Moulders who put plastic bodies on a continuous strip of plated copper contacts need the inlet unit of a strip feeder for a vertical injection moulding machine of 20 to 50 tonnes. The strip comes up from a hanging loop. It must reach the mould guided by both edges, centred and under a steady back pull, while a second unit beyond the mould draws it on.

When the mould opens, the strip must rise with the ejector, then stay up after the ejector has gone back. Operators set other strip widths by hand without losing the centre line. The unit works in a clean room, inside the machine's interlocked guard.

The maker is a small automation machine shop. It can't pay for patterns or moulds, and one fitter builds each unit.

Positions run from the ejector rod's axis: first towards the mould, then to the rear.

| Item | Target or limit |
|---|---|
| Volume; works cost | 20 a year; 7,000 euros |
| Strip | 30 to 50 wide, 0.1 to 0.5 thick, up to 1 kg |
| Strip line, down | 182 mm above platen, adjustable by 1 mm each way |
| Ejector | 28 mm rod, length to suit, 20 mm stroke, 100 mm/s |
| Strip's rise | at most 4 mm behind ejector; then held at least 22 mm up |
| Overlong ejector stroke | must not load the lift's guides |
| Back pull | 5 to 15 N |
| On a stop | raised strip stays within 5 mm |
| Platen | M16 at (-40, -115), (23, -115), (43, -68), (23, 115); ends at -110 |
| Mould's strip guide | starts at 30; needs M5 at 71, 80 and 99, 29 either side |
| Drawing unit | 12 mm tie rod at the rear, 100 N, moves with the ejector |
| Size without supply lines | 620 x 450 mm; 320 mm above platen when raised |
| Mass | 45 kg |
| Supplies | air 5 bar, 24 V DC, 200 V AC; 30 W |

## Design

**What the ejector and the strip ask**

The strip weighs little; the moving structure sets the loads. I estimate 16 kg lifted, or 157 N, and design the lift for 300 N. The jolt of pick-up may briefly reach about 470 N, to be tested.

**Lifting with the ejector, then without it**

1. *Two lifts in series.* An air cylinder alone would have to match the ejector: at 100 mm/s, a start 0.04 s late uses up the 4 mm allowed. The ejector alone would drop the strip on its return. So the ejector lifts the table first, and a cylinder then takes it to 25 mm and holds it.

2. *Lever train.* The rod pushes a cam follower on a 70 mm lever. A 16 mm shaft turns a second 70 mm lever, whose follower lifts a pad under the table's tongue. Equal arms keep the motion near 1:1. The resting follower stands 2 mm below the pad, so two M16 stop studs alone set the seated height, 1.5 mm either way. A third lever drives the tie rod. The levers are C45.

3. *A fuse for an overlong stroke.* The lift takes 300 N x 0.07 m = 21 N m, and the tie rod 100 N x 0.081 m = 8 N m. Only a 5 mm shear pin joins the ejector's lever to the shaft. At 29 N m it sees 29,000 / 16 / 19.6 = 92 MPa, and about 130 MPa in the jolt of pick-up. That returns at every shot, so its fatigue life has yet to be worked out. It lets go at 10.3 kN x 8 mm = 82 N m. A bolt on the base stops the third lever at 24 mm of lift, 1 mm before the piston reaches its cap, so a long stroke shears the pin and spares the guides. Until the pin goes, the third lever's key carries that 82 N m. A 12 mm key like the lifting lever's would see about 650 MPa on its flank, past C45's yield. A 25 mm key in a hub 26 mm wide sees 82,000 / 9 / (2 x 20) = 228 MPa, without help from the clamp.

4. *Ball bushings.* The pad lies 237 mm from the middle of the posts. In plain bushes 64 mm long, friction would be 2 x 0.15 x 237 / 64 = 1.1 times the lifting force, and the table would stick. Four hardened 20 mm posts in ball bushings avoid that. Each bushing takes 300 x 0.237 / 4 = 18 N m, or 28 N m in the jolt, still to be checked against its maker's rating.

5. *Cylinder.* Bore 40 gives 628 N at 5 bar, four times the weight. Its rod ends in a button that floats 0.5 mm sideways in the table, so the posts alone guide. A pilot check valve traps the air on a stop. The table descends by its own weight.

6. *Tongue.* It carries the mould's strip guide. At 300 N, bending at the cross bar's edge is 300 x 87 / (74 x 13² / 6) = 13 MPa.

**Holding both edges on one centre line**

7. *One screw, two threads.* Separate screws would need measuring at each change. One M12 screw with right- and left-hand threads moves both side plates equally, 1.75 mm a turn each. The plates ride on four bought carriages on two guide rails. Travel of 12 mm in and 5 mm out suits strips 26 to 60 mm wide. A slotted foot and one screw lock the setting.

8. *Grooved rails.* The strip's edges run in grooves 1 mm high and 3 mm deep, with flared mouths. The rails are 42CrMo4, hardened in the groove and chromed against wear. Two dowels set each rail's height. The exit rails overhang the plates by 61 mm to reach the mould's guide.

**Pulling back without dust**

9. *Torque motor.* A friction brake sheds dust and can't take up slack. A 3 W torque motor always pulls backwards. Through 7.5:1 and 44/16 it gives 0.023 x 7.5 x 0.81 x 2.75 / 0.020 = 19 N at the strip as it takes up slack. While the strip is drawn on, friction adds to that. So does the weight of strip hanging from the chute.

10. *One long pinion.* A motor on each side plate would cost twice and pull unequally. Instead, both roller gears slide along one pinion shaft, with at least 10.5 of their 11 mm in mesh. They are acetal and run dry on steel.

11. *Pinch.* A bore 12 slide presses each strip edge on a urethane-tyred roller with 57 N at 5 bar; its mounts are sized for 68 N, in case the supply rises to 6 bar. For 19 N, the two need friction of 19 / 114 = 0.17. At rest they stand open for threading.

12. *Entry.* A fixed curved plate would rub the plating. Three pairs of free acetal wheels turn the strip instead. Their 144 mm radius leaves 3.4 mm between the middle wheels and the valve box (about 2 mm with the studs set lowest), and keeps the length within limits.

**Steel plate, bought guides, no tools**

13. Castings need patterns that 20 units can't repay. The base, table and plates are milled S235, nickel-plated against rust. Aluminium would save mass we don't need to save. The controller, torque regulator and 24 V supply stay in a separate cabinet.

14. *Lines.* The valve box hangs beyond the platen's edge. A partition separates the 200 V parts from the valves. Two bundles arch to the pinch slides with slack for the lift. Exhaust leaves through a filter outside the box. The supply cords rise behind the base.

**Making**

- Milled S235: base, table, cross bar, tongue, side plates, stand, brackets. Related bores and dowel holes are cut in one set-up.
- Milled C45: levers and lift pad; milled 42CrMo4: strip rails.
- Turned: posts, studs, shafts, roller hubs; phosphor bronze nuts and screw bush; sintered bronze pivot bushes.
- Turned and hobbed: gears. Turned acetal: wheels and knob.
- Laser-cut: chute arms; also bent: slotted foot, box, lid, partition.
- Bought: bushings, cylinders, guides, bearings, followers, gear motor, coupling, valves, sensor.

**Assembly and service**

1. Fit bushings, studs, cylinder, stop bolt and lever train to the base.
2. Fill the valve box and screw it to the base's end.
3. Build each side with its entry rail, nut, roller and chute.
4. Fit guides, pinion and front side to the table; add the screw, then the rear side. Spin its nut until both sides are equally far from the middle, then key it.
5. Add stand, motor, cross bar, tongue and posts. Lower the table and couple the cylinder.
6. Fit pinch units, sensor, lines and lid.

A window in the stand reaches the gears' set screws. Changing a roller means removing the width screw.

**Check**

| Target | Verdict |
|---|---|
| 20 a year | met: no piece needs a mould or pattern |
| Works cost | not costed; bought guides, plain plate and laser-cut sheet serve it, but parts and hours must be summed against 7,000 euros |
| Strip width, thickness | met: 26 to 60 mm; groove 1 mm |
| Strip mass | met: 1 kg at the exit tips bends the rails by about 2 MPa |
| Strip line | met: 182 mm, 1.5 mm either way |
| Behind ejector | met: 1.8 mm at pick-up, 3.1 mm with the studs set highest |
| Held height | met: 25 mm, 23.5 mm with the studs set highest |
| 100 mm/s | to be tested |
| Overlong stroke | to be tested: stop, pin and long key are there |
| Back pull | upper end met by calculation: 19 N; 5 N to be tested, and missed if over 0.5 kg of strip hangs from the chute: the loop must then be raised |
| Stop within 5 mm | to be tested |
| Platen, mould guide, ejector rod | met: M16 and M5 holes at the listed places; rails end at 29; 32 mm hole for the rod |
| Tie rod | 12 mm eye and 100 N met, 4 MPa in its lever; the mains cord is drawn across the rod's path and must be led lower |
| Size | met: 548 x 399 mm; 282 mm above platen, raised |
| Mass | met by estimate: 38 kg |
| Supplies | voltages and air met; 30 W to be tested |
| Clean room | not shown: the buyer must name the class, then particles be counted at the strip |

Weak spots, still open:

- The pin doesn't protect the bushings if something jams the table on the cylinder's axis. The lifting lever's 12 mm key then carries the 82 N m, about 650 MPa unless its clamp shares the load; to be tested. It needs a 25 mm key and wide hub like the third lever's, not in the model yet, and the bushings a check at about 70 N m each.
- A knob forced at 2 N m against its end stop can bend the slotted foot. The foot must be stiffened, or the knob made to slip first.
- The centre of mass lies beyond the platen's edge, so the unit stays on its sling until bolted, and goes back on it before the bolts come out. Three M8 holes in the base take swivel eyes, which come off once it is bolted: one in each side near the valve box, clear of the platen, and one on top at the front of the mould's end. By estimate the centre of mass lies about 30 mm inside their triangle. Eyes on top beside the table would lead the slings against its edge; from these, legs at least 1 m long clear the table and motor. How level the unit hangs is to be tested.

design.py (build123d, millimetres) builds the pieces and their assembly, and ends with product, the parts list, where each made piece names the folder of its shop programs. Its other words: bodies: what moves as one, the first standing still; joins: how the copies of a body hold; joints: a tree, each at 0 in the pose drawn; stops: copies that meet at the end of a range; couples: gears, screws, belts and cables; cables: drawn only; order: each copy with the way it comes from, and how far; show: about six seconds of the product at work; stands: false if it is held, hung or bolted down; mounted: what a wall, door or bench holds; part_of: the larger machine; yearly: how many are made in a year; spec: the ratings, loads, sizes and flows of such a product; drives: what moves each axis; tools: tool points with their payload. Part 1 of 4:

FILE: design.py
"""Inlet unit of a strip feeder for insert moulding.

X runs along the strip towards the mould, Y to the rear, Z up. The ejector lifts the table through a lever
shaft, in step with the mouldings; an air cylinder then takes it off the lever, holds it up under pressure and
lets it down again by its own weight, and two pinched rollers keep the strip under a steady back pull.
It works inside the moulding machine's interlocked guard, and has no guards of its own.
"""
from dataclasses import dataclass
from functools import cache
from math import acos, asin, atan2, cos, degrees, hypot, pi, radians, sin, sqrt, tan

from build123d import *


UP, DOWN, RIGHT, LEFT, BACK, FORE = (0, 0, 1), (0, 0, -1), (1, 0, 0), (-1, 0, 0), (0, 1, 0), (0, -1, 0)
FRONT, REAR = SIDES = (-1, 1)
FOOT = (Align.CENTER, Align.CENTER, Align.MIN)

# Threads and fits
PITCH = {3: 0.5, 4: 0.7, 5: 0.8, 6: 1, 8: 1.25, 10: 1.5, 12: 1.75, 16: 2}
CLEARANCE = {3: 3.4, 4: 4.5, 5: 5.5, 6: 6.6, 8: 9, 10: 11, 16: 18}
COUNTERBORE = {3: 6.5, 4: 8, 5: 9.5, 6: 11, 8: 15, 16: 26}
LEAD_IN, EDGE, CORNER = 0.5, 0.8, 5
PLAY, PRESS, SEAT_FIT, END_PLAY = 0.04, 0.04, 0.01, 0.05
BUSH_PLAY = PLAY + PRESS  # a bush's bore closes when it is pressed in
SNAP_RING, SNAP_GROOVE = (23.3, 26.8, 1.2), 1.3  # SB 26, behind the bearings of rollers and chute wheels

# Base; nothing passes through its underside, which may lie on the platen as far back as the nameplate; the box hangs beyond the edge
BASE_X, BASE_W, BASE_T, BASE_TOP = (-118, 212), 260, 22, 65
MOUNT_SPOTS, MOUNT_SUNK = [(98, -115), (161, -115), (181, -68), (161, 115)], 15
EJECTOR_SPOT, EJECTOR_D = (138, 0), 32
SPARE_SPOTS = [(-102, -46), (-87, -57), (160, -40)]
CLIP_SPOT, CLIP_REACH, CLIP_D, CLIP_T = (-44, 104), 10, 9.6, 2
NAMEPLATE, NAMEPLATE_X = (64, 26, 0.8), -8

# Lift
CYL_STROKE, CYL_RESERVE, TABLE_GAP = 30, 5, 81
LIFT = CYL_STROKE - CYL_RESERVE  # the table seats on its stop studs before the piston bottoms
OVERTRAVEL = 5  # the ejector ends this far under the top, so it never drives the piston onto its cap
EJECTED = LIFT - OVERTRAVEL
LIFT_X, POST_DX, POST_Y, POST_D = -16, 80, 97, 20
POST_SPOTS = [(LIFT_X + i * POST_DX, s * POST_Y) for s in SIDES for i in (-1, 1)]
POST_WASHER_D, POST_WASHER_T = 18, 5
BUSHING_D, BUSHING_L, BUSHING_FLANGE, BUSHING_FLANGE_T, BUSHING_PCD, BUSHING_SUNK = 32, 64, 42, 8, 43, 5.1
BUSHING_PILOT, SPIGOT_D, SPIGOT_L = 6, 12, 10  # the bushings sit in bores of the base, the posts in bores of the table
POST_SHORT, BUSHING_TRACK = 2, 6  # the seated posts end inside the base; the balls bear from this far over the flange's face
POST_L = TABLE_GAP + BASE_T - POST_SHORT  # still under all the balls at full lift
STUD_M, STUD_THREAD, STUD_HEAD_D, STUD_HEAD_H = 16, (-18, 24), 26, 18
BUTTON_D, BUTTON_T, BUTTON_PIN, BUTTON_PIN_L = 20, 3, 10, 5
CYL_BORE, CYL_W, CYL_H, CYL_HOLES, CYL_SUNK, CYL_BOSS, CYL_PORTS = 40, 52, 69.5, 40, 7, 5, (11, 58.5)
ROD_D, ROD_TOP, PISTON_Z, PISTON_T = 16, TABLE_GAP, 14 + CYL_RESERVE, 13
ROD_HEAD_D, ROD_HEAD_T, ROD_FLOAT, ROD_END_PLAY = 24, 4.5, 0.5, 0.2  # the button floats in a recess of the table
FORK, FORK_SCREW_Y = (32, 46, 6), 18

# Table, cross bar and tongue
TABLE_X, TABLE_W, TABLE_T = (-107, 106), 226, 12
TABLE_UNDER = BASE_TOP + TABLE_GAP
TABLE_TOP = TABLE_UNDER + TABLE_T
BAR, BAR_SCREW_Y, TONGUE_SCREW_Y = (28, 168, 13), (-70, -21, 21, 70), 30
BAR_X = TABLE_X[1] + BAR[0] / 2
TONGUE_END, TONGUE_W, TONGUE_T, TONGUE_CORNER = 255, 74, 13, 1.5
TONGUE_UNDER = TABLE_UNDER - TONGUE_T
GUIDE_TAP_X, GUIDE_TAP_Y, BOLT_X, BOLT_L, BOLT_HEAD, BOLT_DROP = (209, 218, 237), 29, 246, 70, (16, 6.4), 57
PAD, PAD_X, PAD_SCREW_Y = (15, 42, 14), 221, 13
PAD_GAP = 2  # over the resting follower: the stop studs alone seat the table, and can be set 1.5 up or down

# Lift levers
PIVOT_Y, PIVOT_H, PIVOT_D, PIVOT_X = 70, 48, 16, (100, 213)
LEVER_L, LEVER_TIP, LEVER_TAIL, LEVER_T, LEVER_W, LEVER_HUB, LEVER_R = 70, 11, 25, 12, 20, 28, 2
CLAMP_AT, SLIT = 16, 1.6
EJECTOR_LEVER_X, LIFT_LEVER_X, LINK_X = 155, 199, 129
LINK_L, LINK_TIP, LINK_W, LINK_EYE, LINK_ANGLE = 81, 16, 32, 12, 189
FOLLOWER_D, FOLLOWER_W, FOLLOWER_SHOULDER, FOLLOWER_STUD = 26, 12, 0.6, 23  # CF10-1
KEY, KEY_L, KEY_SEAT, KEYWAY = 5, 12, 3, 2.3  # DIN 6885
LINK_HUB, LINK_KEY_L = 26, 25  # on its stop, the link lever's key carries all that the shear pin lets through
SHEAR_PIN, PIN_KNURL = 5, (0.06, 10)  # alone drives the shaft from the ejector's lever; its knurled middle holds it in the shaft
STOP_Y, STOP_M, STOP_L, STOP_MARGIN = 115, 8, 25, 1  # the link lever lands on this bolt before the piston can reach its cap
STOP_HEAD, STOP_NUT = (13, 5.3), (13, 6.8)
BLOCK_X, BLOCK_T, BLOCK_L, BLOCK_FOOT, BLOCK_H, BLOCK_WAIST, BLOCK_CROWN, BLOCK_SCREW_Y = (101, 174), 12, 92, 18, 65, 52, 32, 36
BUSH_D, BUSH_FLANGE_D = 22, 30
PIVOT_Z = BASE_TOP + PIVOT_H
BUSH_FLANGE_T = BLOCK_X[1] - EJECTOR_LEVER_X - LEVER_T - END_PLAY
FOLLOWER_DROP = PIVOT_Z - (TONGUE_UNDER - PAD[2] - PAD_GAP - FOLLOWER_D / 2)
LIFT_LEVER_ANGLE = degrees(asin(FOLLOWER_DROP / LEVER_L))


def swing(lift):
    """The lever's angle when its follower touches the pad of the table at that lift."""
    return LIFT_LEVER_ANGLE + degrees(asin((lift + PAD_GAP - FOLLOWER_DROP) / LEVER_L))


SWING = swing(LIFT - STOP_MARGIN)
STOP_SPOT, STOP_TILT = (LINK_X + LEVER_T / 2, STOP_Y), radians(180 + SWING - LINK_ANGLE)
STOP_TOP = PIVOT_Z - LINK_W / 2 / cos(STOP_TILT) - (STOP_Y + STOP_HEAD[0] / 2 - PIVOT_Y) * tan(STOP_TILT)
LEVER_HEEL = (LEVER_L + LEVER_TIP - LEVER_R, LEVER_W / 2 - LEVER_R)  # rests on the base when the ejector is down
EJECTOR_LEVER_ANGLE = degrees(asin((PIVOT_H - LEVER_R) / hypot(*LEVER_HEEL)) - atan2(LEVER_HEEL[1], LEVER_HEEL[0]))
LEVERS = [(EJECTOR_LEVER_X, EJECTOR_LEVER_ANGLE), (LIFT_LEVER_X, LIFT_LEVER_ANGLE), (LINK_X, LINK_ANGLE)]

# Width guides and side plates
GUIDE_X, GUIDE, GUIDE_PITCH, GUIDE_SUNK, GUIDE_SEAT, GUIDE_SEAT_L = (-73, 87), (15, 180, 9.5), 40, 4.5, 1, 196
CARRIAGE_W, CARRIAGE_L, CARRIAGE_H, CARRIAGE_CAP, CARRIAGE_HOLES = 32, 43, 16, 7, (25, 20)
SADDLE = (34, 46, 10)
SADDLE_SCREW_X, SADDLE_DOWEL_X, SADDLE_DOWEL, DOWEL_PROUD, DATUM_LIP = 5, 12.5, (4, 10), 4, (3, 1.5)
SADDLE_SLOT = (4.5, SADDLE_DOWEL[0] + 2 * SEAT_FIT, DOWEL_PROUD + 1)  # in the plate, for each saddle's second dowel, which only squares it
PLATE_X, PLATE_Y, PLATE_T, PLATE_H = (-108, 106), 38, 10, 45
NARROWER, WIDER = 12, 5
GUIDE_Z = TABLE_TOP - GUIDE_SEAT
SADDLE_Z = GUIDE_Z + CARRIAGE_H
PLATE_Z = SADDLE_Z + SADDLE[2]
PLATE_TOP, PLATE_MID, PLATE_OUT = PLATE_Z + PLATE_H, PLATE_Y + PLATE_T / 2, PLATE_Y + PLATE_T
RAIL_W, RAIL_H, RAIL_CORNER, GROOVE_Z, GROOVE_H, GROOVE_DEPTH = 16, 11, 1, 8, 1, 3
FLARE_L, FLARE_DOWN, FLARE_UP, FLARE_ASIDE = 10, 3, 1, 1.5
ENTRY_X, EXIT_X, ENTRY_SCREW_X, EXIT_SCREW_X = (PLATE_X[0], 4), (46, 167), (-99, -3), (55, 97)
ENTRY_DOWEL_X, EXIT_DOWEL_X, RAIL_DOWEL, RAIL_DOWEL_PROUD = (-81, -10), (49.5, 102.5), (3, 8), 3  # they set the pass line
RAIL_SLOT = (3.5, RAIL_DOWEL[0] + 2 * SEAT_FIT, RAIL_DOWEL_PROUD + 1)  # in the plate, for each hardened rail's second dowel, which only sets its height
RAIL_Z = PLATE_TOP - RAIL_H
FOOT_X, FOOT_W, FOOT_L, FOOT_H, FOOT_T, FOOT_CORNER, FOOT_SCREW_X, FOOT_SCREW_Z, LOCK_Y = -20, 40, 45, 36, 3, 1.5, (-33, -17), 5.5, -72

# Width screw and tension rollers, on one axis
AXIS_X, ROLLER_D, ROLLER_Y, TYRE_W, TYRE_SEAT = 25, 40, 18, 7, 32
AXIS_Z = RAIL_Z + GROOVE_Z - ROLLER_D / 2
GLUE_LINE = 0.1  # between hub and tyre
SCREW_M, SCREW_D, SCREW_Y, SCREW_THREAD, FLAT = 12, 10, (-107, 125), (2.5, 35), 0.5
NUT_Y, NUT_THREAD, NUT_BORE, NUT_PILOT, NUT_COLLAR_D, NUT_COLLAR_T, NUT_FLATS = 17, 33, 10.2, 20, 30, 2.5, 26
FLANGE_NIP, RECESS = 0.2, (NUT_COLLAR_D + 1, NUT_FLATS + 0.1, 5)  # the recess is this much shallower than the collar
BOSS_D, BOSS_END = 22, 72
FLANGE_D, FLANGE_W, FLANGE_T, FLANGE_BORE, FLANGE_SCREW_X = 52, 34, 5, 25, 20
KNOB_D, KNOB_T, KNOB_Y = 38, 13, -110
ROLLER_BEARING, ROLLER_BEARING_Y, CIRCLIP = (17, 26, 5, 19.9), 20, (16.4, 19.9, 1.2)  # 6803, and SW 17, which has no lugs

# Tension drive
MODULE, BACKLASH, ROLLER_TEETH, PINION_TEETH, GEAR_TEETH = 1, 0.08, 44, 16, 30
ROLLER_GEAR_Y, PINION_SHANK, PINION_WAY = (26, 37), 13, 20
PINION_Y = (ROLLER_GEAR_Y[0] - NARROWER + 0.5, ROLLER_GEAR_Y[1] + WIDER + 1)  # its teeth on each side, under the gear at any width; the hob runs out between them
PILLAR_BEARING, PILLAR_FLANGE = (20, 27, 4, 22.3), (28.5, 0.8)  # F6704, between the two meshes
PINION_SHOULDER_D, PINION_SHOULDER_Y = 21.5, (1, 2)
PILLAR_X, PILLAR_T, PILLAR_R, PILLAR_SLOPE, PILLAR_SCREW_X, PILLAR_DOWEL_X = (-65, -24), 8, 18, 25, (-52, -42), (-60, -34)
HUB_RIB_D, GEAR_RING_PRESS = 36, 0.08  # the rib stops the tyre and the roller's gear
PINION_BEARING, MOTOR_BEARING = 210, 209  # directions from the shaft before
GEAR_W, GEAR_HUB_D, GEAR_STEP_D, GEAR_STEP = 6, 20, 13, 1
STAND_BEARING, STAND_FLANGE, STAND_END_PLAY = (10, 22, 6, 13.8), (25, 1.5), 0.2  # F6900
WALL_X, WALL_Y, WALL_T, WALL_H = (-52, 42), (78, 104), 8, 59
WALL_SCREW_X, WALL_DOWEL_X, WALL_DOWEL, STAND_TOP_T, STAND_WINDOW = (-46, 34), (-10, 20), (5, 20), 4, (70, 14, 5)
SCREW_BUSH_D, COLLAR_D, COLLAR_T, DIAL_D, DIAL_T = 14, 20, 10, 40, 12
COUPLING_D, COUPLING_L, COUPLING_Y, COUPLING_GRIP = 25, 26, 114, 11
SHELF, SHELF_Z, SHELF_SCREW_X, SHELF_DOWEL_X, SHELF_DOWEL = (48, 40, 16), 204, 9, 18, (6, 55)
MOTOR_PLATE_T, MOTOR_PLATE_Z = 8, (134, SHELF_Z + SHELF[2] / 2)
MOTOR_W, GEARHEAD_L, MOTOR_L, MOTOR_PCD, MOTOR_PILOT, MOTOR_SHAFT, MOTOR_OFFSET = 60, 37, 68, 70, 24, 8, 10  # 60 mm parallel-shaft gear motor


def toward(x, z, distance, bearing):
    return x + distance * cos(radians(bearing)), z + distance * sin(radians(bearing))


def meshing(line, tooth, teeth, mate_teeth, near=90):
    """The direction of a tooth of the mate, which lies along line from a gear with a tooth in direction tooth."""
    found, step = line + 180 - (tooth - line) * teeth / mate_teeth + 180 / mate_teeth, 360 / mate_teeth
    return found - step * round((found - near) / step)


PINION_X, PINION_Z = toward(AXIS_X, AXIS_Z, MODULE * (ROLLER_TEETH + PINION_TEETH) / 2, PINION_BEARING)
MOTOR_X, MOTOR_Z = toward(PINION_X, PINION_Z, MODULE * GEAR_TEETH, MOTOR_BEARING)
ROLLER_PHASE = meshing(PINION_BEARING - 180, 90, PINION_TEETH, ROLLER_TEETH)
MOTOR_PHASE = meshing(MOTOR_BEARING, 90, GEAR_TEETH, GEAR_TEETH)
GEAR_Y = (WALL_Y[0] + WALL_T + STAND_FLANGE[1], WALL_Y[1] - STAND_FLANGE[1] - STAND_END_PLAY)
GEAR_L = GEAR_Y[1] - GEAR_Y[0]
GEAR_SCREW = (GEAR_W + GEAR_L) / 2
JOURNAL_END = GEAR_Y[1] + STAND_BEARING[2] + 1
SCREW_BUSH_Y = (WALL_Y[1] - 2, WALL_Y[1] + WALL_T + 0.5)
COLLAR_Y, DIAL_Y = SCREW_BUSH_Y[0] - END_PLAY - COLLAR_T, SCREW_BUSH_Y[1] + END_PLAY
SHELF_Y = WALL_Y[1] + WALL_T
MOTOR_PLATE_Y = SHELF_Y + SHELF[1]
MOTOR_Y = MOTOR_PLATE_Y + MOTOR_PLATE_T

# Pinch units
BRACKET_FOOT, BRACKET_W, BRACKET_H, BRACKET_SUNK, BRACKET_SCREW_X = (45, 10), 28, 48, 3, 18.5
BRACKET_Z = PLATE_TOP - BRACKET_SUNK
SLIDE_X, SLIDE_T, SLIDE_H, SLIDE_BORE, SLIDE_STROKE, SLIDE_LEG, SLIDE_PLATE = (-14, 16), 16, 35, 12, 5, 8, 6
PINCH_LIFT = SLIDE_STROKE - 1  # the roller meets the tyre before the piston bottoms
SLIDE_HOLE_X, SLIDE_HOLE_Z, SLIDE_PORT_X, SLIDE_SUNK = 9, (3.5, 16.5), (-8, 9), 3.2
SLIDE_END_Y, SLIDE_END_Z = 4, (10.5, 19)
HOLDER, HOLDER_SCREW_X, HOLDER_AXLE = (22, 12, 11), 6.5, 5
PINCH_D, PINCH_BEARING = 18, (4, 13, 5, 6.9)
ELBOW_H, ELBOW_L, ELBOW_TURN = 10.5, 13, 38
PINCH_Z = AXIS_Z + (ROLLER_D + PINCH_D) / 2
HOLDER_Z = PINCH_Z - HOLDER_AXLE
SLIDE_Y, SLIDE_Z = PLATE_Y - SLIDE_T / 2, HOLDER_Z + HOLDER[2] + SLIDE_PLATE + PINCH_LIFT

# Entry chute and strip sensor
CHUTE_X, CHUTE_R, ARM_W, ARM_T, ARM_SWEEP, ARM_TAB = -125, 144, 28, 5, 82, (-80, 32)
ARM_SCREWS = [(x, z) for x in (-102.5, -86) for z in (9, 28.5)]
CHUTE_Z = RAIL_Z - CHUTE_R - ARM_W / 2
FIRST_STATION, STATION_PITCH = 94.5, 35.5  # the top wheel clears the arm's screw heads by over 2
STATIONS = [toward(CHUTE_X, CHUTE_Z, CHUTE_R, FIRST_STATION + STATION_PITCH * i) for i in range(3)]
WHEEL_Y, WHEEL_D, WHEEL_T, WHEEL_BEARING, WHEEL_SPACER = 18, 58, 14, (10, 26, 8, 15.1), 4
WHEEL_TREAD, WHEEL_FLANGE_Z, NOSE_R, FLANGE_R = 45, 7.5, 3, 4  # the top wheel's tread is level with the rail's groove
SENSOR_BLOCK_X, SENSOR_BLOCK_Y, SENSOR_BLOCK_T, SENSOR_SPOT, SENSOR_SCREW_X = (-95, -67), (-36, -7), 6, (-85, -16), (-89, -73)
SENSOR_BARREL, SENSOR_H = 22, 39
REST, REST_T, REST_X, REST_SCREW_X = (30, 14, 23), 3, -113, -92

# Valve box; its own x runs to the front, y up and z away from the base
LID_W, LID_H, LID_DEPTH, BOX_DEPTH, SHEET, CORNER_GAP, RELIEF = 190, 140, 14, 73, 1.5, 0.2, 1
LID_PLAY, LIP_LAP, BEAD = 1, 13, 5  # the lid goes over a lip in the box's mouth; the box's corners are sealed from inside
GASKET_W, GASKET_T, GASKET_SQUEEZE, GASKET_ROOM = 8, 5, 1.5, 0.5  # in the lid, on the lip's edge
BOX_W, BOX_H = LID_W - 2 * LID_PLAY, LID_H - 2 * LID_PLAY
BOX_SCREW_X, BOX_SCREW_Y = (-72, 0, 72), BASE_TOP - BASE_T / 2 - LID_H / 2
PANEL, PANEL_NOTCH, SPACER_SPOT, SPACER_L = (170, 120, 5), ((-20, 72), -28.5), (78, 50), 80
WAY_SPOT, WAY_D, BUNDLE_X, BUNDLE_Z, BUNDLE_HOLE = (-50, 22), 30, -62, (47, 23), 16.3
WAYS = {"motor": (-6, 3, 7), "lift": (3, -6, 6), "pilot": (2, 1, 4), "seated": (3.5, 8, 3), "up": (-1, 8, 3)}  # each line's x, y and diameter in the grommet
MAINS_SPOT, SOCKET_SPOT, SOCKET_D = (-5, -47), (25, -47), 20
INLET_SPOT, OUTLET_SPOT, UNION_D, UNION_OUT, UNION_IN = (49, -38), (61, -55), 14, 14, 20
PARTITION_X, PARTITION_Y, PARTITION_GAP = (-90.5, -23, 10.5), (-6, -23, -65.5), 0.5  # its ends, and its faces towards the valves
PARTITION_FOOT, PARTITION_SCREW_X, PARTITION_SCREW_Y = ((-71, -29), 13), (-66, -34), 1.5
PASS_X, PASS_Z, PASS_D = (-56, -76), 43, 16  # through the partition: the motor's cable, and the earth wires
MANIFOLD_SPOT, MANIFOLD_EARS = (42, 20), [(0, -19), (0, 19)]
TERMINAL_SPOT, TERMINAL_EARS = (-12, 19), [(0, -34), (0, 34)]
REGULATOR_SPOT, REGULATOR_EARS, REGULATOR_KNOB_D = (36, -16), [(-25, 0), (25, 0)], 26
MAINS_BLOCK_SPOT, MAINS_BLOCK_EARS = (-46, -48), [(-19.5, 0), (19.5, 0)]
CAPACITOR_SPOT, CAPACITOR_EARS = (-42, -16), [(-19.5, 0)]
FUSE_SPOT, FUSE_EARS = (-40, -30), [(-19, 0)]
EARTH_BAR_SPOT, EARTH_BAR_EARS = (-78, 20), [(0, -21), (0, 21)]
EARTH_SPOT, BOX_EARTH, LID_EARTH, EARTH_M = (-45, 50), (-15, -BOX_H / 2, 50), (-65, -34), 4
PANEL_TOP, PANEL_WAY = SHEET + PANEL[2], WAY_D + 8
LIP_Z = (BOX_DEPTH - LIP_LAP, PANEL_TOP + SPACER_L - GASKET_T + GASKET_SQUEEZE)


# ---------------------------------------------------------------- holes and sections

@dataclass(frozen=True)
class Holes:
    """Like holes, from their mouths along way; seat is a counterbore's diameter and depth."""
    kind: str
    d: float
    spots: list
    way: tuple
    depth: float
    through: bool = True
    seat: tuple = None
    pitch: float = 0

    @property
    def core_depth(self):
        return self.depth + 3 * self.pitch


def clearance(m, spots, way, depth, sunk=0):
    return Holes("drilled", CLEARANCE[m], spots, way, depth, seat=(COUNTERBORE[m], sunk) if sunk else None)


def tapped(m, spots, way, depth, through=False, pitch=None):
    return Holes("tapped", m, spots, way, depth, through, pitch=pitch or PITCH[m])


def reamed(d, spots, way, depth, through=True):
    return Holes("reamed", d, spots, way, depth, through)


def level(spots, z):
    return [(x, y, z) for x, y in spots]


def grid(dx, dy, about=((0, 0),)):
    return [(x + i * dx / 2, y + j * dy / 2) for x, y in about for i in (-1, 1) for j in (-1, 1)]


def ears(spot, offsets):
    return [(spot[0] + x, spot[1] + y) for x, y in offsets]


def drill(*groups):
    """Cuts holes into the part that is being built."""
    for h in groups:
        with Locations(*[Plane(spot, z_dir=h.way) for spot in h.spots]):
            Cylinder(h.d / 2, h.depth, align=FOOT, mode=Mode.SUBTRACT)
            if h.seat:
                Cylinder(h.seat[0] / 2, h.seat[1], align=FOOT, mode=Mode.SUBTRACT)
            if h.kind == "tapped" and not h.through:
                Cylinder(round(h.d - h.pitch, 1) / 2, h.core_depth, align=FOOT, mode=Mode.SUBTRACT)
            if h.kind == "reamed" and h.d >= 8:
                Cone(h.d / 2 + LEAD_IN, h.d / 2, LEAD_IN, align=FOOT, mode=Mode.SUBTRACT)
                if h.through:
                    with Locations((0, 0, h.depth - LEAD_IN)):
                        Cone(h.d / 2, h.d / 2 + LEAD_IN, LEAD_IN, align=FOOT, mode=Mode.SUBTRACT)


def slab(x, y, z, mode=Mode.ADD):
    """A box between pairs of coordinates, in the part that is being built."""
    with Locations((min(x), min(y), min(z))):
        Box(abs(x[1] - x[0]), abs(y[1] - y[0]), abs(z[1] - z[0]), align=Align.MIN, mode=mode)


def peg(at, way, d, length, mode=Mode.ADD):
    with Locations(Plane(at, z_dir=way)):
        Cylinder(d / 2, length, align=FOOT, mode=mode)


def across(width):
    return -width / 2, width / 2


def stepped(start, *steps, ends=(LEAD_IN, LEAD_IN), bore=False):
    """(diameter, z) points of a turned outline from steps (diameter, up to z), with chamfered ends."""
    points, z, sign = [], start, 2 if bore else -2
    for d, to in steps:
        points += [(d, z), (d, to)]
        z = to
    (d0, z0), (d1, z1), (a, b) = points[0], points[-1], ends
    return ([(d0 + sign * a, z0), (d0, z0 + a)] if a else [(d0, z0)]) + points[1:-1] + ([(d1, z1 - b), (d1 + sign * b, z1)] if b else [(d1, z1)])


def section(outside, inside=None):
    """The half section of a turned piece, for revolve."""
    inside = inside or [(0, outside[0][1]), (0, outside[-1][1])]
    return Face(Wire.make_polygon([(d / 2, 0, z) for d, z in outside + inside[::-1]]))


def teeth(count):
    """The outline of a spur gear with a tooth on +x; 20 degree involute flanks."""
    pitch, pressure = MODULE * count / 2, radians(20)
    base, tip, root = pitch * cos(pressure), pitch + MODULE, pitch - 1.25 * MODULE

    def half(r):
        rolled = acos(min(base / r, 1))
        return (pi * MODULE - 2 * BACKLASH) / (4 * pitch) + tan(pressure) - pressure - tan(rolled) + rolled

    def point(r, angle):
        return r * cos(angle), r * sin(angle)

    low, step, edges = max(base, root), 2 * pi / count, []
    for a in (k * step for k in range(count)):
        for way in (-1, 1):
            edges.append(Edge.make_three_point_arc(*[point(r, a + way * half(r)) for r in (low, pitch, tip)]))
            if low > root:
                edges.append(Edge.make_line(point(root, a + way * half(low)), point(low, a + way * half(low))))
        edges.append(Edge.make_three_point_arc(point(tip, a - half(tip)), point(tip, a), point(tip, a + half(tip))))
        edges.append(Edge.make_three_point_arc(point(root, a + half(low)), point(root, a + step / 2), point(root, a + step - half(low))))
    return Face(Wire(edges))


def tip_d(count):
    return MODULE * (count + 2)


def plate(x, width, thickness, corner=0):
    """A plate on z = 0 with cut corners and a bevelled top edge, in the part that is being built."""
    a, b, w, c = *x, width / 2, corner
    outline = [(a + c, -w), (b - c, -w), (b, c - w), (b, w - c), (b - c, w), (a + c, w), (a, w - c), (a, c - w)]
    body = extrude(Face(Wire.make_polygon(list(dict.fromkeys(outline)))), thickness, dir=UP)
    chamfer(body.edges().group_by(Axis.Z)[-1], EDGE)


# ---------------------------------------------------------------- base and lift

BUSHING_HOLES = BUSHING_PCD / sqrt(2)
STUD_SPOTS = [(LIFT_X, s * POST_Y) for s in SIDES]
STUD_TAPS = tapped(STUD_M, level(STUD_SPOTS, BASE_T), DOWN, BASE_T, through=True)
BUSHING_SEATS = reamed(BUSHING_D, level(POST_SPOTS, BASE_T), DOWN, BASE_T)
EJECTOR_WAY = Holes("drilled", EJECTOR_D, level([EJECTOR_SPOT], BASE_T), DOWN, BASE_T)
BOX_TAPS = tapped(6, [(BASE_X[0], y, BASE_T / 2) for y in BOX_SCREW_X], RIGHT, 16)
# For three lifting eyes around the centre of mass; those in the sides lie beyond the platen's edge, and run into bushing bores below the pilots
EYE_M, EYE_SPOT, EYE_WALL = 8, (196, -92), (BASE_W - BUSHING_D) / 2 - POST_Y
EYE_TAPS = [tapped(EYE_M, [(LIFT_X - POST_DX, s * BASE_W / 2, BASE_T / 2)], (0, -s, 0), EYE_WALL + 1, through=True) for s in SIDES]
BASE_HOLES = [
    STUD_TAPS, BUSHING_SEATS, EJECTOR_WAY, BOX_TAPS,
    clearance(16, level(MOUNT_SPOTS, BASE_T), DOWN, BASE_T, MOUNT_SUNK),  # ISO 4762 M16 into the machine's platen
    tapped(5, level(grid(BUSHING_HOLES, BUSHING_HOLES, POST_SPOTS) + SPARE_SPOTS + [CLIP_SPOT], BASE_T), DOWN, 11),
    tapped(5, level(grid(CYL_HOLES, CYL_HOLES, [(LIFT_X, 0)]), BASE_T), DOWN, 14.5),
    tapped(6, [(x + BLOCK_T / 2, PIVOT_Y + s * BLOCK_SCREW_Y, BASE_T) for x in BLOCK_X for s in SIDES], DOWN, 14),
    tapped(STOP_M, level([STOP_SPOT], BASE_T), DOWN, 14),
    *EYE_TAPS, tapped(EYE_M, level([EYE_SPOT], BASE_T), DOWN, 14),
]


def make_base():
    with BuildPart() as base:
        plate(BASE_X, BASE_W, BASE_T, CORNER)
        drill(*BASE_HOLES)
    return base.part


def make_nameplate():
    with BuildPart() as nameplate:
        with BuildSketch():
            RectangleRounded(*NAMEPLATE[:2], 1)
        extrude(amount=NAMEPLATE[2])
    return nameplate.part


POST = stepped(0, (POST_D, POST_L), (SPIGOT_D - PLAY, POST_L + SPIGOT_L), ends=(1, LEAD_IN))
POST_TAP = tapped(6, [(0, 0, POST_L + SPIGOT_L)], DOWN, 14)


def make_post():
    with BuildPart() as post:
        revolve(section(POST), Axis.Z)
        drill(POST_TAP)
    return post.part


POST_WASHER = stepped(0, (POST_WASHER_D, POST_WASHER_T)), stepped(0, (CLEARANCE[6], POST_WASHER_T), ends=(0, 0))


def make_post_washer():
    with BuildPart() as washer:
        revolve(section(*POST_WASHER), Axis.Z)
    return washer.part


STUD_TOP = TABLE_GAP - BUTTON_T
STUD = stepped(STUD_THREAD[0], (STUD_M, STUD_TOP - STUD_HEAD_H), (STUD_HEAD_D, STUD_TOP), ends=(1.5, EDGE))
STUD_SOCKET = reamed(BUTTON_PIN, [(0, 0, STUD_TOP)], DOWN, BUTTON_PIN_L + 3, through=False)


def make_stop_stud():
    with BuildPart() as stud:
        revolve(section(STUD), Axis.Z)
        drill(STUD_SOCKET)
    return stud.part


BUTTON = stepped(-BUTTON_PIN_L, (BUTTON_PIN - PLAY, 0), (BUTTON_D, BUTTON_T))


def make_seat_button():
    with BuildPart() as button:
        revolve(section(BUTTON), Axis.Z)
    return button.part


ROD_BUTTON_THREAD = (-11, -2)
ROD_BUTTON = stepped(ROD_BUTTON_THREAD[0], (8, ROD_BUTTON_THREAD[1]), (6.2, 0), (ROD_HEAD_D, ROD_HEAD_T), ends=(1, LEAD_IN))
ROD_BUTTON_PINS = Holes("drilled", 3, [(i * ROD_HEAD_D / 3, 0, ROD_HEAD_T) for i in (-1, 1)], DOWN, 2.5, through=False)  # for a pin spanner


def make_rod_button():
    with BuildPart() as button:
        revolve(section(ROD_BUTTON), Axis.Z)
        drill(ROD_BUTTON_PINS)
    return button.part


FORK_HOLES = [tapped(4, [(0, s * FORK_SCREW_Y, FORK[2]) for s in SIDES], DOWN, FORK[2], through=True)]
FORK_SLOT = ROD_D + 2 * ROD_FLOAT


def make_joint_fork():
    """Keeps the rod's button in the table's recess, free to float."""
    with BuildPart() as fork:
        Box(*FORK, align=FOOT)
        with BuildSketch():
            SlotCenterPoint((-FORK[0] / 2, 0), (0, 0), FORK_SLOT)
        extrude(amount=FORK[2], mode=Mode.SUBTRACT)
        drill(*FORK_HOLES)
    return fork.part


# ---------------------------------------------------------------- levers

BLOCK_HOLES = [
    reamed(BUSH_D, [(BLOCK_T, 0, PIVOT_H)], LEFT, BLOCK_T),
    clearance(6, [(BLOCK_T / 2, s * BLOCK_SCREW_Y, BLOCK_FOOT) for s in SIDES], DOWN, BLOCK_FOOT),
]


def make_bearing_block():
    half = [(BLOCK_L / 2, 0), (BLOCK_L / 2, BLOCK_FOOT), (BLOCK_WAIST / 2, BLOCK_FOOT), (BLOCK_CROWN / 2, BLOCK_H)]
    with BuildPart() as block:
        with BuildSketch(Plane.YZ) as outline:
            Polygon(*half, *[(-y, z) for y, z in half[::-1]], align=None)
            fillet(outline.vertices().filter_by(lambda v: abs(v.X) < BLOCK_L / 2 - 1), 4.5)
        extrude(amount=BLOCK_T)
        drill(*BLOCK_HOLES)
    return block.part


PIVOT_BUSH = stepped(-BUSH_FLANGE_T, (BUSH_FLANGE_D, 0), (BUSH_D + PRESS, BLOCK_T)), stepped(-BUSH_FLANGE_T, (PIVOT_D, BLOCK_T), bore=True)


def make_pivot_bush():
    with BuildPart() as bush:
        revolve(section(*PIVOT_BUSH), Axis.Z)
    return bush.part


PIVOT_SPACER_L = LIFT_LEVER_X - BLOCK_X[1] - BLOCK_T - END_PLAY
PIVOT_SPACER = stepped(0, (BUSH_D, PIVOT_SPACER_L)), stepped(0, (PIVOT_D, PIVOT_SPACER_L), bore=True)


def make_pivot_spacer():
    with BuildPart() as spacer:
        revolve(section(*PIVOT_SPACER), Axis.Z)
    return spacer.part


LEVER_SHAFT = stepped(0, (PIVOT_D - BUSH_PLAY, PIVOT_X[1] - PIVOT_X[0]), ends=(1, 1))
PIN_SEAT, *KEY_SEATS = [(x + LEVER_T / 2 - PIVOT_X[0], angle) for x, angle in LEVERS]


def pin_hole(z, angle, length):
    """The shear pin's hole, across a lever that points along angle."""
    return reamed(SHEAR_PIN, [(*toward(0, 0, length / 2, angle - 90), z)], (*toward(0, 0, 1, angle + 90), 0), length)


def make_lever_shaft():
    with BuildPart() as shaft:
        revolve(section(LEVER_SHAFT), Axis.Z)
        for (z, angle), length in zip(KEY_SEATS, (KEY_L, LINK_KEY_L)):
            way = Vector(cos(radians(angle)), sin(radians(angle)), 0)
            with BuildSketch(Plane(way * (PIVOT_D / 2 - KEY_SEAT) + Vector(0, 0, z), x_dir=UP, z_dir=way)):
                SlotOverall(length, KEY)
            extrude(amount=KEY, mode=Mode.SUBTRACT)
        drill(pin_hole(*PIN_SEAT, PIVOT_D))
    return shaft.part


def clamp_holes(hub, side):
    """The screw across a lever's slit; its head lies on that side of y."""
    jaw = (hub - SLIT) / 2
    return [clearance(6, [(-CLAMP_AT, side * hub / 2, LEVER_T / 2)], (0, -side, 0), jaw),
            tapped(6, [(-CLAMP_AT, -side * SLIT / 2, LEVER_T / 2)], (0, -side, 0), jaw, through=True)]


def slit_and_keyway(z=(0, LEVER_T)):
    slab((-LEVER_TAIL, 0), across(SLIT), z, Mode.SUBTRACT)
    slab((0, PIVOT_D / 2 + KEYWAY), across(KEY), z, Mode.SUBTRACT)


LEVER_HOLES = [reamed(PIVOT_D, [(0, 0, LEVER_T)], DOWN, LEVER_T), reamed(10, [(LEVER_L, 0, LEVER_T)], DOWN, LEVER_T), *clamp_holes(LEVER_HUB, -1),
               pin_hole(LEVER_T / 2, 0, LEVER_HUB)]
LINK_HUB_Z = [LEVER_T / 2 + z for z in across(LINK_HUB)]
LINK_HOLES = [reamed(PIVOT_D, [(0, 0, LINK_HUB_Z[1])], DOWN, LINK_HUB), reamed(LINK_EYE, [(LINK_L, 0, LEVER_T)], DOWN, LEVER_T), *clamp_holes(LINK_W, 1),
              tapped(5, [(LINK_L, LINK_W / 2, LEVER_T / 2)], FORE, LINK_W / 2, through=True)]  # holds the tie rod of the feed unit


def lever_outline():
    half = [(-LEVER_TAIL, -LEVER_HUB / 2), (LEVER_HUB / 2, -LEVER_HUB / 2), (LEVER_L - LEVER_TIP, -LEVER_W / 2), (LEVER_L + LEVER_TIP, -LEVER_W / 2)]
    with BuildSketch() as outline:
        Polygon(*half, *[(x, -y) for x, y in half[::-1]], align=None)
        fillet(outline.vertices().group_by(Axis.X)[-1], LEVER_R)
        fillet(outline.vertices().group_by(Axis.X)[2], 20)
    return outline.sketch


def make_lever():
    """The lifting one is keyed and clamped. The ejector's has only the shear pin: a washer fills its slit, so its screw can't clamp the shaft."""
    with BuildPart() as lever:
        extrude(lever_outline(), LEVER_T)
        drill(*LEVER_HOLES)
        slit_and_keyway()
    return lever.part


def make_link_lever():
    """Its hub is wider than its arm, for the longer key."""
    with BuildPart() as lever:
        slab((-LEVER_TAIL, LINK_L + LINK_TIP), across(LINK_W), (0, LEVER_T))
        slab((-LEVER_TAIL, LINK_W / 2), across(LINK_W), LINK_HUB_Z)
        drill(*LINK_HOLES)
        slit_and_keyway(LINK_HUB_Z)
    return lever.part


# ---------------------------------------------------------------- table

GUIDE_SPOTS = [(0, i * GUIDE_PITCH) for i in range(-2, 3)]
WALL_MID = [y + WALL_T / 2 for y in WALL_Y]
POST_SEATS = reamed(SPIGOT_D, level(POST_SPOTS, TABLE_T), DOWN, TABLE_T)
BUTTON_RECESS = Holes("drilled", ROD_HEAD_D + 2 * ROD_FLOAT, [(LIFT_X, 0, 0)], UP, ROD_HEAD_T + ROD_END_PLAY, through=False)
FORK_SCREWS = clearance(4, [(LIFT_X, s * FORK_SCREW_Y, TABLE_T) for s in SIDES], DOWN, TABLE_T, 4.5)
WALL_SCREWS = clearance(4, [(x, y, 0) for y in WALL_MID for x in WALL_SCREW_X], UP, TABLE_T, 4.5)
WALL_DOWELS = reamed(WALL_DOWEL[0], [(x, y, TABLE_T) for y in WALL_MID for x in WALL_DOWEL_X], DOWN, TABLE_T)
PILLAR_SCREWS = clearance(4, [(x, 0, 0) for x in PILLAR_SCREW_X], UP, TABLE_T, 4.5)
PILLAR_DOWELS = reamed(WALL_DOWEL[0], [(x, 0, TABLE_T) for x in PILLAR_DOWEL_X], DOWN, TABLE_T)
GUIDE_TAPS = tapped(3, [(x, y, TABLE_T - GUIDE_SEAT) for x in GUIDE_X for _, y in GUIDE_SPOTS], DOWN, 6.5)
LOCK_TAP = tapped(6, [(FOOT_X, LOCK_Y, TABLE_T)], DOWN, TABLE_T, through=True)
BAR_TAPS = tapped(6, [(TABLE_X[1], y, TABLE_T / 2) for y in BAR_SCREW_Y], LEFT, 9)
GUIDE_SEAT_W, GUIDE_SEAT_R = GUIDE[0] + 0.1, 5.5


def make_table():
    with BuildPart() as table:
        plate(TABLE_X, TABLE_W, TABLE_T, CORNER)
        with BuildSketch(Plane.XY.offset(TABLE_T)):
            with Locations(*[(x, 0) for x in GUIDE_X]):
                RectangleRounded(GUIDE_SEAT_W, GUIDE_SEAT_L, GUIDE_SEAT_R)
        extrude(amount=-GUIDE_SEAT, mode=Mode.SUBTRACT)
        drill(POST_SEATS, BUTTON_RECESS, FORK_SCREWS, WALL_SCREWS, WALL_DOWELS, PILLAR_SCREWS, PILLAR_DOWELS, GUIDE_TAPS, LOCK_TAP, BAR_TAPS)
    return table.part


BAR_SCREWS = clearance(6, [(BAR[0] / 2, y, TABLE_T / 2) for y in BAR_SCREW_Y], LEFT, BAR[0])
BAR_HOLES = [BAR_SCREWS, tapped(6, [(0, s * TONGUE_SCREW_Y, BAR[2]) for s in SIDES], DOWN, BAR[2], through=True)]


def make_cross_bar():
    with BuildPart() as bar:
        plate(across(BAR[0]), *BAR[1:])
        drill(*BAR_HOLES)
    return bar.part


TONGUE_SCREWS = clearance(6, [(BAR_X, s * TONGUE_SCREW_Y, 0) for s in SIDES], UP, TONGUE_T)
PAD_SCREWS = clearance(8, [(PAD_X, s * PAD_SCREW_Y, TONGUE_T) for s in SIDES], DOWN, TONGUE_T, 8.5)
BOLT_TAP = tapped(10, [(BOLT_X, 0, TONGUE_T)], DOWN, TONGUE_T, through=True)
TONGUE_HOLES = [
    TONGUE_SCREWS, PAD_SCREWS, BOLT_TAP,
    tapped(5, [(x, s * GUIDE_TAP_Y, TONGUE_T) for x in GUIDE_TAP_X for s in SIDES], DOWN, TONGUE_T, through=True),  # for the mould's own strip guide
]


def make_tongue():
    with BuildPart() as tongue:
        plate((TABLE_X[1], TONGUE_END), TONGUE_W, TONGUE_T, TONGUE_CORNER)
        drill(*TONGUE_HOLES)
    return tongue.part


PAD_HOLES = [tapped(8, [(0, s * PAD_SCREW_Y, PAD[2]) for s in SIDES], DOWN, PAD[2], through=True)]


def make_lift_pad():
    with BuildPart() as pad:
        Box(*PAD, align=FOOT)
        drill(*PAD_HOLES)
    return pad.part


# ---------------------------------------------------------------- side plates and rails

SADDLE_SCREWS = clearance(3, level(grid(*CARRIAGE_HOLES), SADDLE[2]), DOWN, SADDLE[2], 3.5)
PLATE_SCREWS = clearance(4, [(i * SADDLE_SCREW_X, 0, 0) for i in (-1, 1)], UP, SADDLE[2], 4.5)
SADDLE_DOWELS = reamed(SADDLE_DOWEL[0], [(i * SADDLE_DOWEL_X, 0, SADDLE[2]) for i in (-1, 1)], DOWN, SADDLE[2])
SADDLE_HOLES = [SADDLE_SCREWS, PLATE_SCREWS, SADDLE_DOWELS]
DATUM_LIP_X = (-CARRIAGE_W / 2 - DATUM_LIP[0], -CARRIAGE_W / 2)


def make_saddle():
    """On the second guide; it is screwed to its carriage in place, where that stands."""
    with BuildPart() as saddle:
        plate(across(SADDLE[0]), *SADDLE[1:])
        drill(*SADDLE_HOLES)
    return saddle.part


def make_datum_saddle():
    """On the first guide; its lip bears on the carriage's datum face, and so sets the roller's gear to the pinion."""
    with BuildPart() as saddle:
        plate((DATUM_LIP_X[0], SADDLE[0] / 2), *SADDLE[1:])
        slab(DATUM_LIP_X, across(SADDLE[1]), (-DATUM_LIP[1], 0))
        drill(*SADDLE_HOLES)
    return saddle.part


def rail_screws(s):
    return clearance(4, [(x, s * PLATE_T, PLATE_H - RAIL_H / 2) for x in ENTRY_SCREW_X + EXIT_SCREW_X], (0, -s, 0), PLATE_T, 4.5)


def side_plate_holes(s):
    axis = AXIS_Z - PLATE_Z
    inward = (0, -s, 0)
    foot = [(x, FOOT_SCREW_Z) for x in FOOT_SCREW_X if s == FRONT]
    return [
        rail_screws(s),
        reamed(NUT_PILOT, [(AXIS_X, s * PLATE_T, axis)], inward, PLATE_T),
        reamed(RAIL_DOWEL[0], [(x, 0, PLATE_H - RAIL_H / 2) for x in (ENTRY_DOWEL_X[0], EXIT_DOWEL_X[0])], (0, s, 0), RAIL_DOWEL_PROUD + 1, through=False),
        tapped(3, [(AXIS_X + i * FLANGE_SCREW_X, s * PLATE_T, axis) for i in (-1, 1)], inward, PLATE_T, through=True),
        tapped(4, [(x, s * PLATE_T, z) for x, z in ARM_SCREWS + foot], inward, PLATE_T, through=True),
        tapped(4, [(x + i * SADDLE_SCREW_X, s * PLATE_T / 2, 0) for x in GUIDE_X for i in (-1, 1)], UP, 8.5),
        reamed(SADDLE_DOWEL[0], [(x - SADDLE_DOWEL_X, s * PLATE_T / 2, 0) for x in GUIDE_X], UP, DOWEL_PROUD + 1, through=False),
        tapped(4, [(AXIS_X + i * BRACKET_SCREW_X, s * PLATE_T / 2, PLATE_H - BRACKET_SUNK) for i in (-1, 1)], DOWN, 8),
    ]


BRACKET_SEAT = [AXIS_X + x for x in across(BRACKET_FOOT[0] + 0.1)]
RAIL_SLOT_SPOTS = [(x, PLATE_H - RAIL_H / 2) for x in (ENTRY_DOWEL_X[1], EXIT_DOWEL_X[1])]
SADDLE_SLOT_X = [x + SADDLE_DOWEL_X for x in GUIDE_X]


def side_plate(s):
    """Its inner face lies on y = 0."""
    with BuildPart() as side:
        slab(PLATE_X, (0, s * PLATE_T), (0, PLATE_H))
        slab(BRACKET_SEAT, (0, s * PLATE_T), (PLATE_H - BRACKET_SUNK, PLATE_H), Mode.SUBTRACT)
        with BuildSketch(Plane.XZ):
            SlotCenterPoint((PINION_X, 0), (PINION_X, PINION_Z - PLATE_Z), PINION_WAY)
        extrude(amount=PLATE_T, both=True, mode=Mode.SUBTRACT)
        with BuildSketch(Plane.XZ):
            with Locations(*RAIL_SLOT_SPOTS):
                SlotOverall(*RAIL_SLOT[:2])
        extrude(amount=RAIL_SLOT[2], dir=(0, s, 0), mode=Mode.SUBTRACT)
        with BuildSketch():
            with Locations(*[(x, s * PLATE_T / 2) for x in SADDLE_SLOT_X]):
                SlotOverall(*SADDLE_SLOT[:2])
        extrude(amount=SADDLE_SLOT[2], mode=Mode.SUBTRACT)
        drill(*side_plate_holes(s))
    return side.part


def make_front_plate():
    return side_plate(FRONT)


def make_rear_plate():
    return side_plate(REAR)


RAIL_TAP_Y = 7


def rail_holes(s, entry):
    holes = [tapped(4, [(x, 0, RAIL_H / 2) for x in (ENTRY_SCREW_X if entry else EXIT_SCREW_X)], (0, -s, 0), 8),
             reamed(RAIL_DOWEL[0], [(x, 0, RAIL_H / 2) for x in (ENTRY_DOWEL_X if entry else EXIT_DOWEL_X)], (0, -s, 0), RAIL_DOWEL[1] - RAIL_DOWEL_PROUD + 1, through=False)]
    if entry:
        holes.append(tapped(3, [(x, -s * RAIL_TAP_Y, RAIL_H) for x in (SENSOR_SCREW_X if s == FRONT else [REST_SCREW_X])], DOWN, 6.5))
    return holes


def rail(s, entry):
    """Its outer face lies on y = 0; the strip's edge runs in the groove, whose floor, roof and root flare where the strip comes in."""
    x, inner, root = ENTRY_X if entry else EXIT_X, -s * RAIL_W, s * (GROOVE_DEPTH - RAIL_W)
    with BuildPart() as bar:
        slab(x, (0, inner), (0, RAIL_H))
        if not entry:
            chamfer(bar.edges().filter_by(Axis.Z).group_by(Axis.X)[-1], RAIL_CORNER)
        slab(x, (root, inner), (GROOVE_Z, GROOVE_Z + GROOVE_H), Mode.SUBTRACT)
        for at, down, up, aside in ((x[0], FLARE_DOWN, FLARE_UP, FLARE_ASIDE), (x[0] + FLARE_L, 0, 0, 0)):
            with BuildSketch(Plane.YZ.offset(at)):
                with Locations((min(inner, root + s * aside), GROOVE_Z - down)):
                    Rectangle(GROOVE_DEPTH + aside, GROOVE_H + down + up, align=Align.MIN)
        loft(ruled=True, mode=Mode.SUBTRACT)
        drill(*rail_holes(s, entry))
    return bar.part


def make_front_entry_rail():
    return rail(FRONT, True)


def make_rear_entry_rail():
    return rail(REAR, True)


def make_front_exit_rail():
    return rail(FRONT, False)


def make_rear_exit_rail():
    return rail(REAR, False)


def angle_section(long, high, t):
    """An L with its outer corner at the origin, bent at a radius of one thickness."""
    with BuildSketch() as bent:
        Polygon((0, 0), (long, 0), (long, t), (t, t), (t, high), (0, high), align=None)
        fillet(bent.vertices().sort_by_distance((0, 0, 0))[0], 2 * t)
        fillet(bent.vertices().sort_by_distance((t, t, 0))[0], t)
    return bent.sketch


LOCK_SLOT = (-LOCK_Y - PLATE_OUT - WIDER, -LOCK_Y - PLATE_OUT + NARROWER)
LOCK_SLOT_W, LOCK_SLACK = CLEARANCE[6], (CLEARANCE[6] - 6) / 2

FOOT_SCREWS = clearance(4, [(FOOT_T, x - FOOT_X, PLATE_Z + FOOT_SCREW_Z - TABLE_TOP) for x in FOOT_SCREW_X], LEFT, FOOT_T)
FOOT_NOTCH = (PINION_X - PINION_WAY / 2 - FOOT_X, PINION_Z - PINION_WAY / 2 - TABLE_TOP)  # clears the pinion's end on narrow strips


def make_slotted_foot():
    with BuildPart() as foot:
        extrude(Plane.XZ * angle_section(FOOT_L, FOOT_H, FOOT_T), FOOT_W / 2, both=True)
        chamfer(foot.edges().filter_by(Axis.Z).group_by(Axis.X)[-1], FOOT_CORNER)
        with BuildSketch():
            with Locations((sum(LOCK_SLOT) / 2, 0)):
                SlotCenterToCenter(NARROWER + WIDER - 2 * LOCK_SLACK, LOCK_SLOT_W)
        extrude(amount=FOOT_T, mode=Mode.SUBTRACT)
        slab((0, FOOT_T), (FOOT_NOTCH[0], FOOT_W / 2), (FOOT_NOTCH[1], FOOT_H), Mode.SUBTRACT)
        drill(FOOT_SCREWS)
    return foot.part


# ---------------------------------------------------------------- width screw

SCREW_SHANK = SCREW_D - BUSH_PLAY
WIDTH_SCREW = [(SCREW_SHANK - 1, SCREW_Y[0]), (SCREW_SHANK, SCREW_Y[0] + 0.5), (SCREW_SHANK, -SCREW_THREAD[1]), (SCREW_M, 1 - SCREW_THREAD[1]),
               (SCREW_M, -SCREW_THREAD[0]), (9, -SCREW_THREAD[0]), (9, SCREW_THREAD[0]), (SCREW_M, SCREW_THREAD[0]),
               (SCREW_M, SCREW_THREAD[1] - 1), (SCREW_SHANK, SCREW_THREAD[1]), (SCREW_SHANK, SCREW_Y[1] - 0.5), (SCREW_SHANK - 1, SCREW_Y[1])]
SCREW_FLATS, FLAT_L = (KNOB_Y + KNOB_T / 2 + 1, COLLAR_Y + COLLAR_T / 2, DIAL_Y + DIAL_T / 2), 6
FLAT_AT = SCREW_D / 2 - FLAT


def flat(z):
    """A set screw's flat on the +x side of a shaft."""
    slab((FLAT_AT, SCREW_D), across(SCREW_D), (z - FLAT_L / 2, z + FLAT_L / 2), Mode.SUBTRACT)


def make_width_screw():
    with BuildPart() as screw:
        revolve(section(WIDTH_SCREW), Axis.Z)
        for z in SCREW_FLATS:
            flat(z)
    return screw.part


CIRCLIP_Y = ROLLER_BEARING_Y - CIRCLIP[2]
NUT_JOURNAL = ROLLER_BEARING[0] - SEAT_FIT  # the inner rings stand still under the load, and slip on
NUT_SHOULDER = ROLLER_BEARING_Y + 2 * ROLLER_BEARING[2]
WIDTH_NUT = (stepped(NUT_Y, (NUT_JOURNAL, ROLLER_BEARING_Y - SNAP_GROOVE), (CIRCLIP[0], ROLLER_BEARING_Y), (NUT_JOURNAL, NUT_SHOULDER), (NUT_PILOT - PLAY, PLATE_OUT),
                     (NUT_COLLAR_D, PLATE_OUT + NUT_COLLAR_T), (BOSS_D, BOSS_END), ends=(LEAD_IN, 1)),
             stepped(NUT_Y, (SCREW_M, NUT_Y + NUT_THREAD), (NUT_BORE, BOSS_END), ends=(0, LEAD_IN), bore=True))


def make_front_nut():
    """Right-hand thread; the two flats of its collar lie in the flange's recess, so it can't turn with the screw."""
    with BuildPart() as nut:
        revolve(section(*WIDTH_NUT), Axis.Z)
        for s in SIDES:
            slab(across(NUT_COLLAR_D), (s * NUT_FLATS / 2, s * NUT_COLLAR_D), (PLATE_OUT, PLATE_OUT + NUT_COLLAR_T), Mode.SUBTRACT)
    return nut.part


def make_rear_nut():
    """Left-hand thread."""
    return make_front_nut()


FLANGE_SCREWS = clearance(3, [(i * FLANGE_SCREW_X, 0, FLANGE_T) for i in (-1, 1)], DOWN, FLANGE_T, 3)
FLANGE_HOLES = [FLANGE_SCREWS, Holes("drilled", FLANGE_BORE, [(0, 0, FLANGE_T)], DOWN, FLANGE_T)]
RECESS_DEPTH = NUT_COLLAR_T - FLANGE_NIP


def flange(s):
    """Keys the nut's collar and clamps it to the side plate, which the flange itself doesn't touch."""
    with BuildPart() as ring:
        with BuildSketch():
            Circle(FLANGE_D / 2)
            Rectangle(FLANGE_D + 2, FLANGE_W, mode=Mode.INTERSECT)
            with Locations((PINION_X - AXIS_X, s * (AXIS_Z - PINION_Z))):
                Circle(PINION_WAY / 2, mode=Mode.SUBTRACT)  # the pinion's way
        extrude(amount=FLANGE_T)
        with BuildSketch():
            RectangleRounded(*RECESS)
        extrude(amount=RECESS_DEPTH, mode=Mode.SUBTRACT)
        drill(*FLANGE_HOLES)
    return ring.part


def make_front_flange():
    return flange(FRONT)


def make_rear_flange():
    return flange(REAR)


KNOB = stepped(0, (KNOB_D, KNOB_T), ends=(1, 1))
KNOB_BORE = reamed(SCREW_D, [(0, 0, KNOB_T)], DOWN, KNOB_Y + KNOB_T - SCREW_Y[0], through=False)
KNOB_TAP = tapped(4, [(KNOB_D / 2, 0, SCREW_FLATS[0] - KNOB_Y)], LEFT, KNOB_D / 2, through=True)


def make_knob():
    with BuildPart() as knob:
        revolve(section(KNOB), Axis.Z)
        drill(KNOB_BORE, KNOB_TAP)
    return knob.part


SCREW_BUSH_L = SCREW_BUSH_Y[1] - SCREW_BUSH_Y[0]
SCREW_BUSH = stepped(0, (COLLAR_D, WALL_Y[1] - SCREW_BUSH_Y[0]), (SCREW_BUSH_D + PRESS, SCREW_BUSH_L), ends=(0.3, 0.3)), stepped(0, (SCREW_D, SCREW_BUSH_L), ends=(0.3, 0.3), bore=True)


def make_screw_bush():
    with BuildPart() as bush:
        revolve(section(*SCREW_BUSH), Axis.Z)
    return bush.part


COLLAR = stepped(0, (COLLAR_D, COLLAR_T)), stepped(0, (SCREW_D, COLLAR_T), bore=True)
COLLAR_TAP = tapped(4, [(COLLAR_D / 2, 0, COLLAR_T / 2)], LEFT, COLLAR_D / 2, through=True)


def make_inner_collar():
    with BuildPart() as collar:
        revolve(section(*COLLAR), Axis.Z)
        drill(COLLAR_TAP)
    return collar.part


DIAL = stepped(0, (DIAL_D, 2), (DIAL_D - 3, 3), (DIAL_D, DIAL_T - 3), (DIAL_D - 3, DIAL_T - 2), (DIAL_D, DIAL_T)), stepped(0, (SCREW_D, DIAL_T), bore=True)
DIAL_TAP = tapped(4, [(DIAL_D / 2, 0, DIAL_T / 2)], LEFT, DIAL_D / 2, through=True)


def make_outer_collar():
    with BuildPart() as collar:
        revolve(section(*DIAL), Axis.Z)
        drill(DIAL_TAP)
    return collar.part


# ---------------------------------------------------------------- tension drive

ROLLER_SEAT = ROLLER_BEARING[1] - SEAT_FIT
ROLLER_HUB = (stepped(ROLLER_Y, (TYRE_SEAT, ROLLER_Y + TYRE_W), (HUB_RIB_D, ROLLER_GEAR_Y[0]), (TYRE_SEAT, ROLLER_GEAR_Y[1])),
              stepped(ROLLER_Y, (ROLLER_BEARING[1] - 2, ROLLER_BEARING_Y), (ROLLER_SEAT, NUT_SHOULDER), (SNAP_RING[1], NUT_SHOULDER + SNAP_GROOVE),
                      (ROLLER_SEAT, ROLLER_GEAR_Y[1]), ends=(0, LEAD_IN), bore=True))


def cut_teeth(count, z):
    """Cuts the gaps of a spur gear into the turned blank that is being built."""
    gaps = Face(Wire.make_circle(tip_d(count))) - teeth(count)
    extrude(Plane.XY.offset(z[0]) * gaps, z[1] - z[0], dir=UP, mode=Mode.SUBTRACT)


def make_roller_hub():
    """Knurled under its gear."""
    with BuildPart() as hub:
        revolve(section(*ROLLER_HUB), Axis.Z)
    return hub.part


ROLLER_GEAR = (stepped(ROLLER_GEAR_Y[0], (tip_d(ROLLER_TEETH), ROLLER_GEAR_Y[1]), ends=(0, 0)),
               stepped(ROLLER_GEAR_Y[0], (TYRE_SEAT - GEAR_RING_PRESS, ROLLER_GEAR_Y[1]), bore=True))


def make_roller_gear():
    """Acetal, which runs dry on the steel pinion: no grease and no metal dust come near the strip."""
    with BuildPart() as gear:
        revolve(section(*ROLLER_GEAR), Axis.Z)
        cut_teeth(ROLLER_TEETH, ROLLER_GEAR_Y)
    return gear.part


TYRE = stepped(0, (ROLLER_D, TYRE_W), ends=(0, 0)), stepped(0, (TYRE_SEAT + 2 * GLUE_LINE, TYRE_W), ends=(0, 0), bore=True)


def make_tyre():
    """Cast urethane, bonded to the hub's bare, primed seat; its tread is then finished on the hub, true to the bearings, both of a pair at one setting."""
    with BuildPart() as tyre:
        revolve(section(*TYRE), Axis.Z)
    return tyre.part


JOURNAL = STAND_BEARING[0] + SEAT_FIT
PINION_FACES, PINION_SEAT_Y = [(-PINION_Y[1], -PINION_Y[0]), PINION_Y], (PINION_SHOULDER_Y[0] - PILLAR_BEARING[2], PINION_SHOULDER_Y[0])
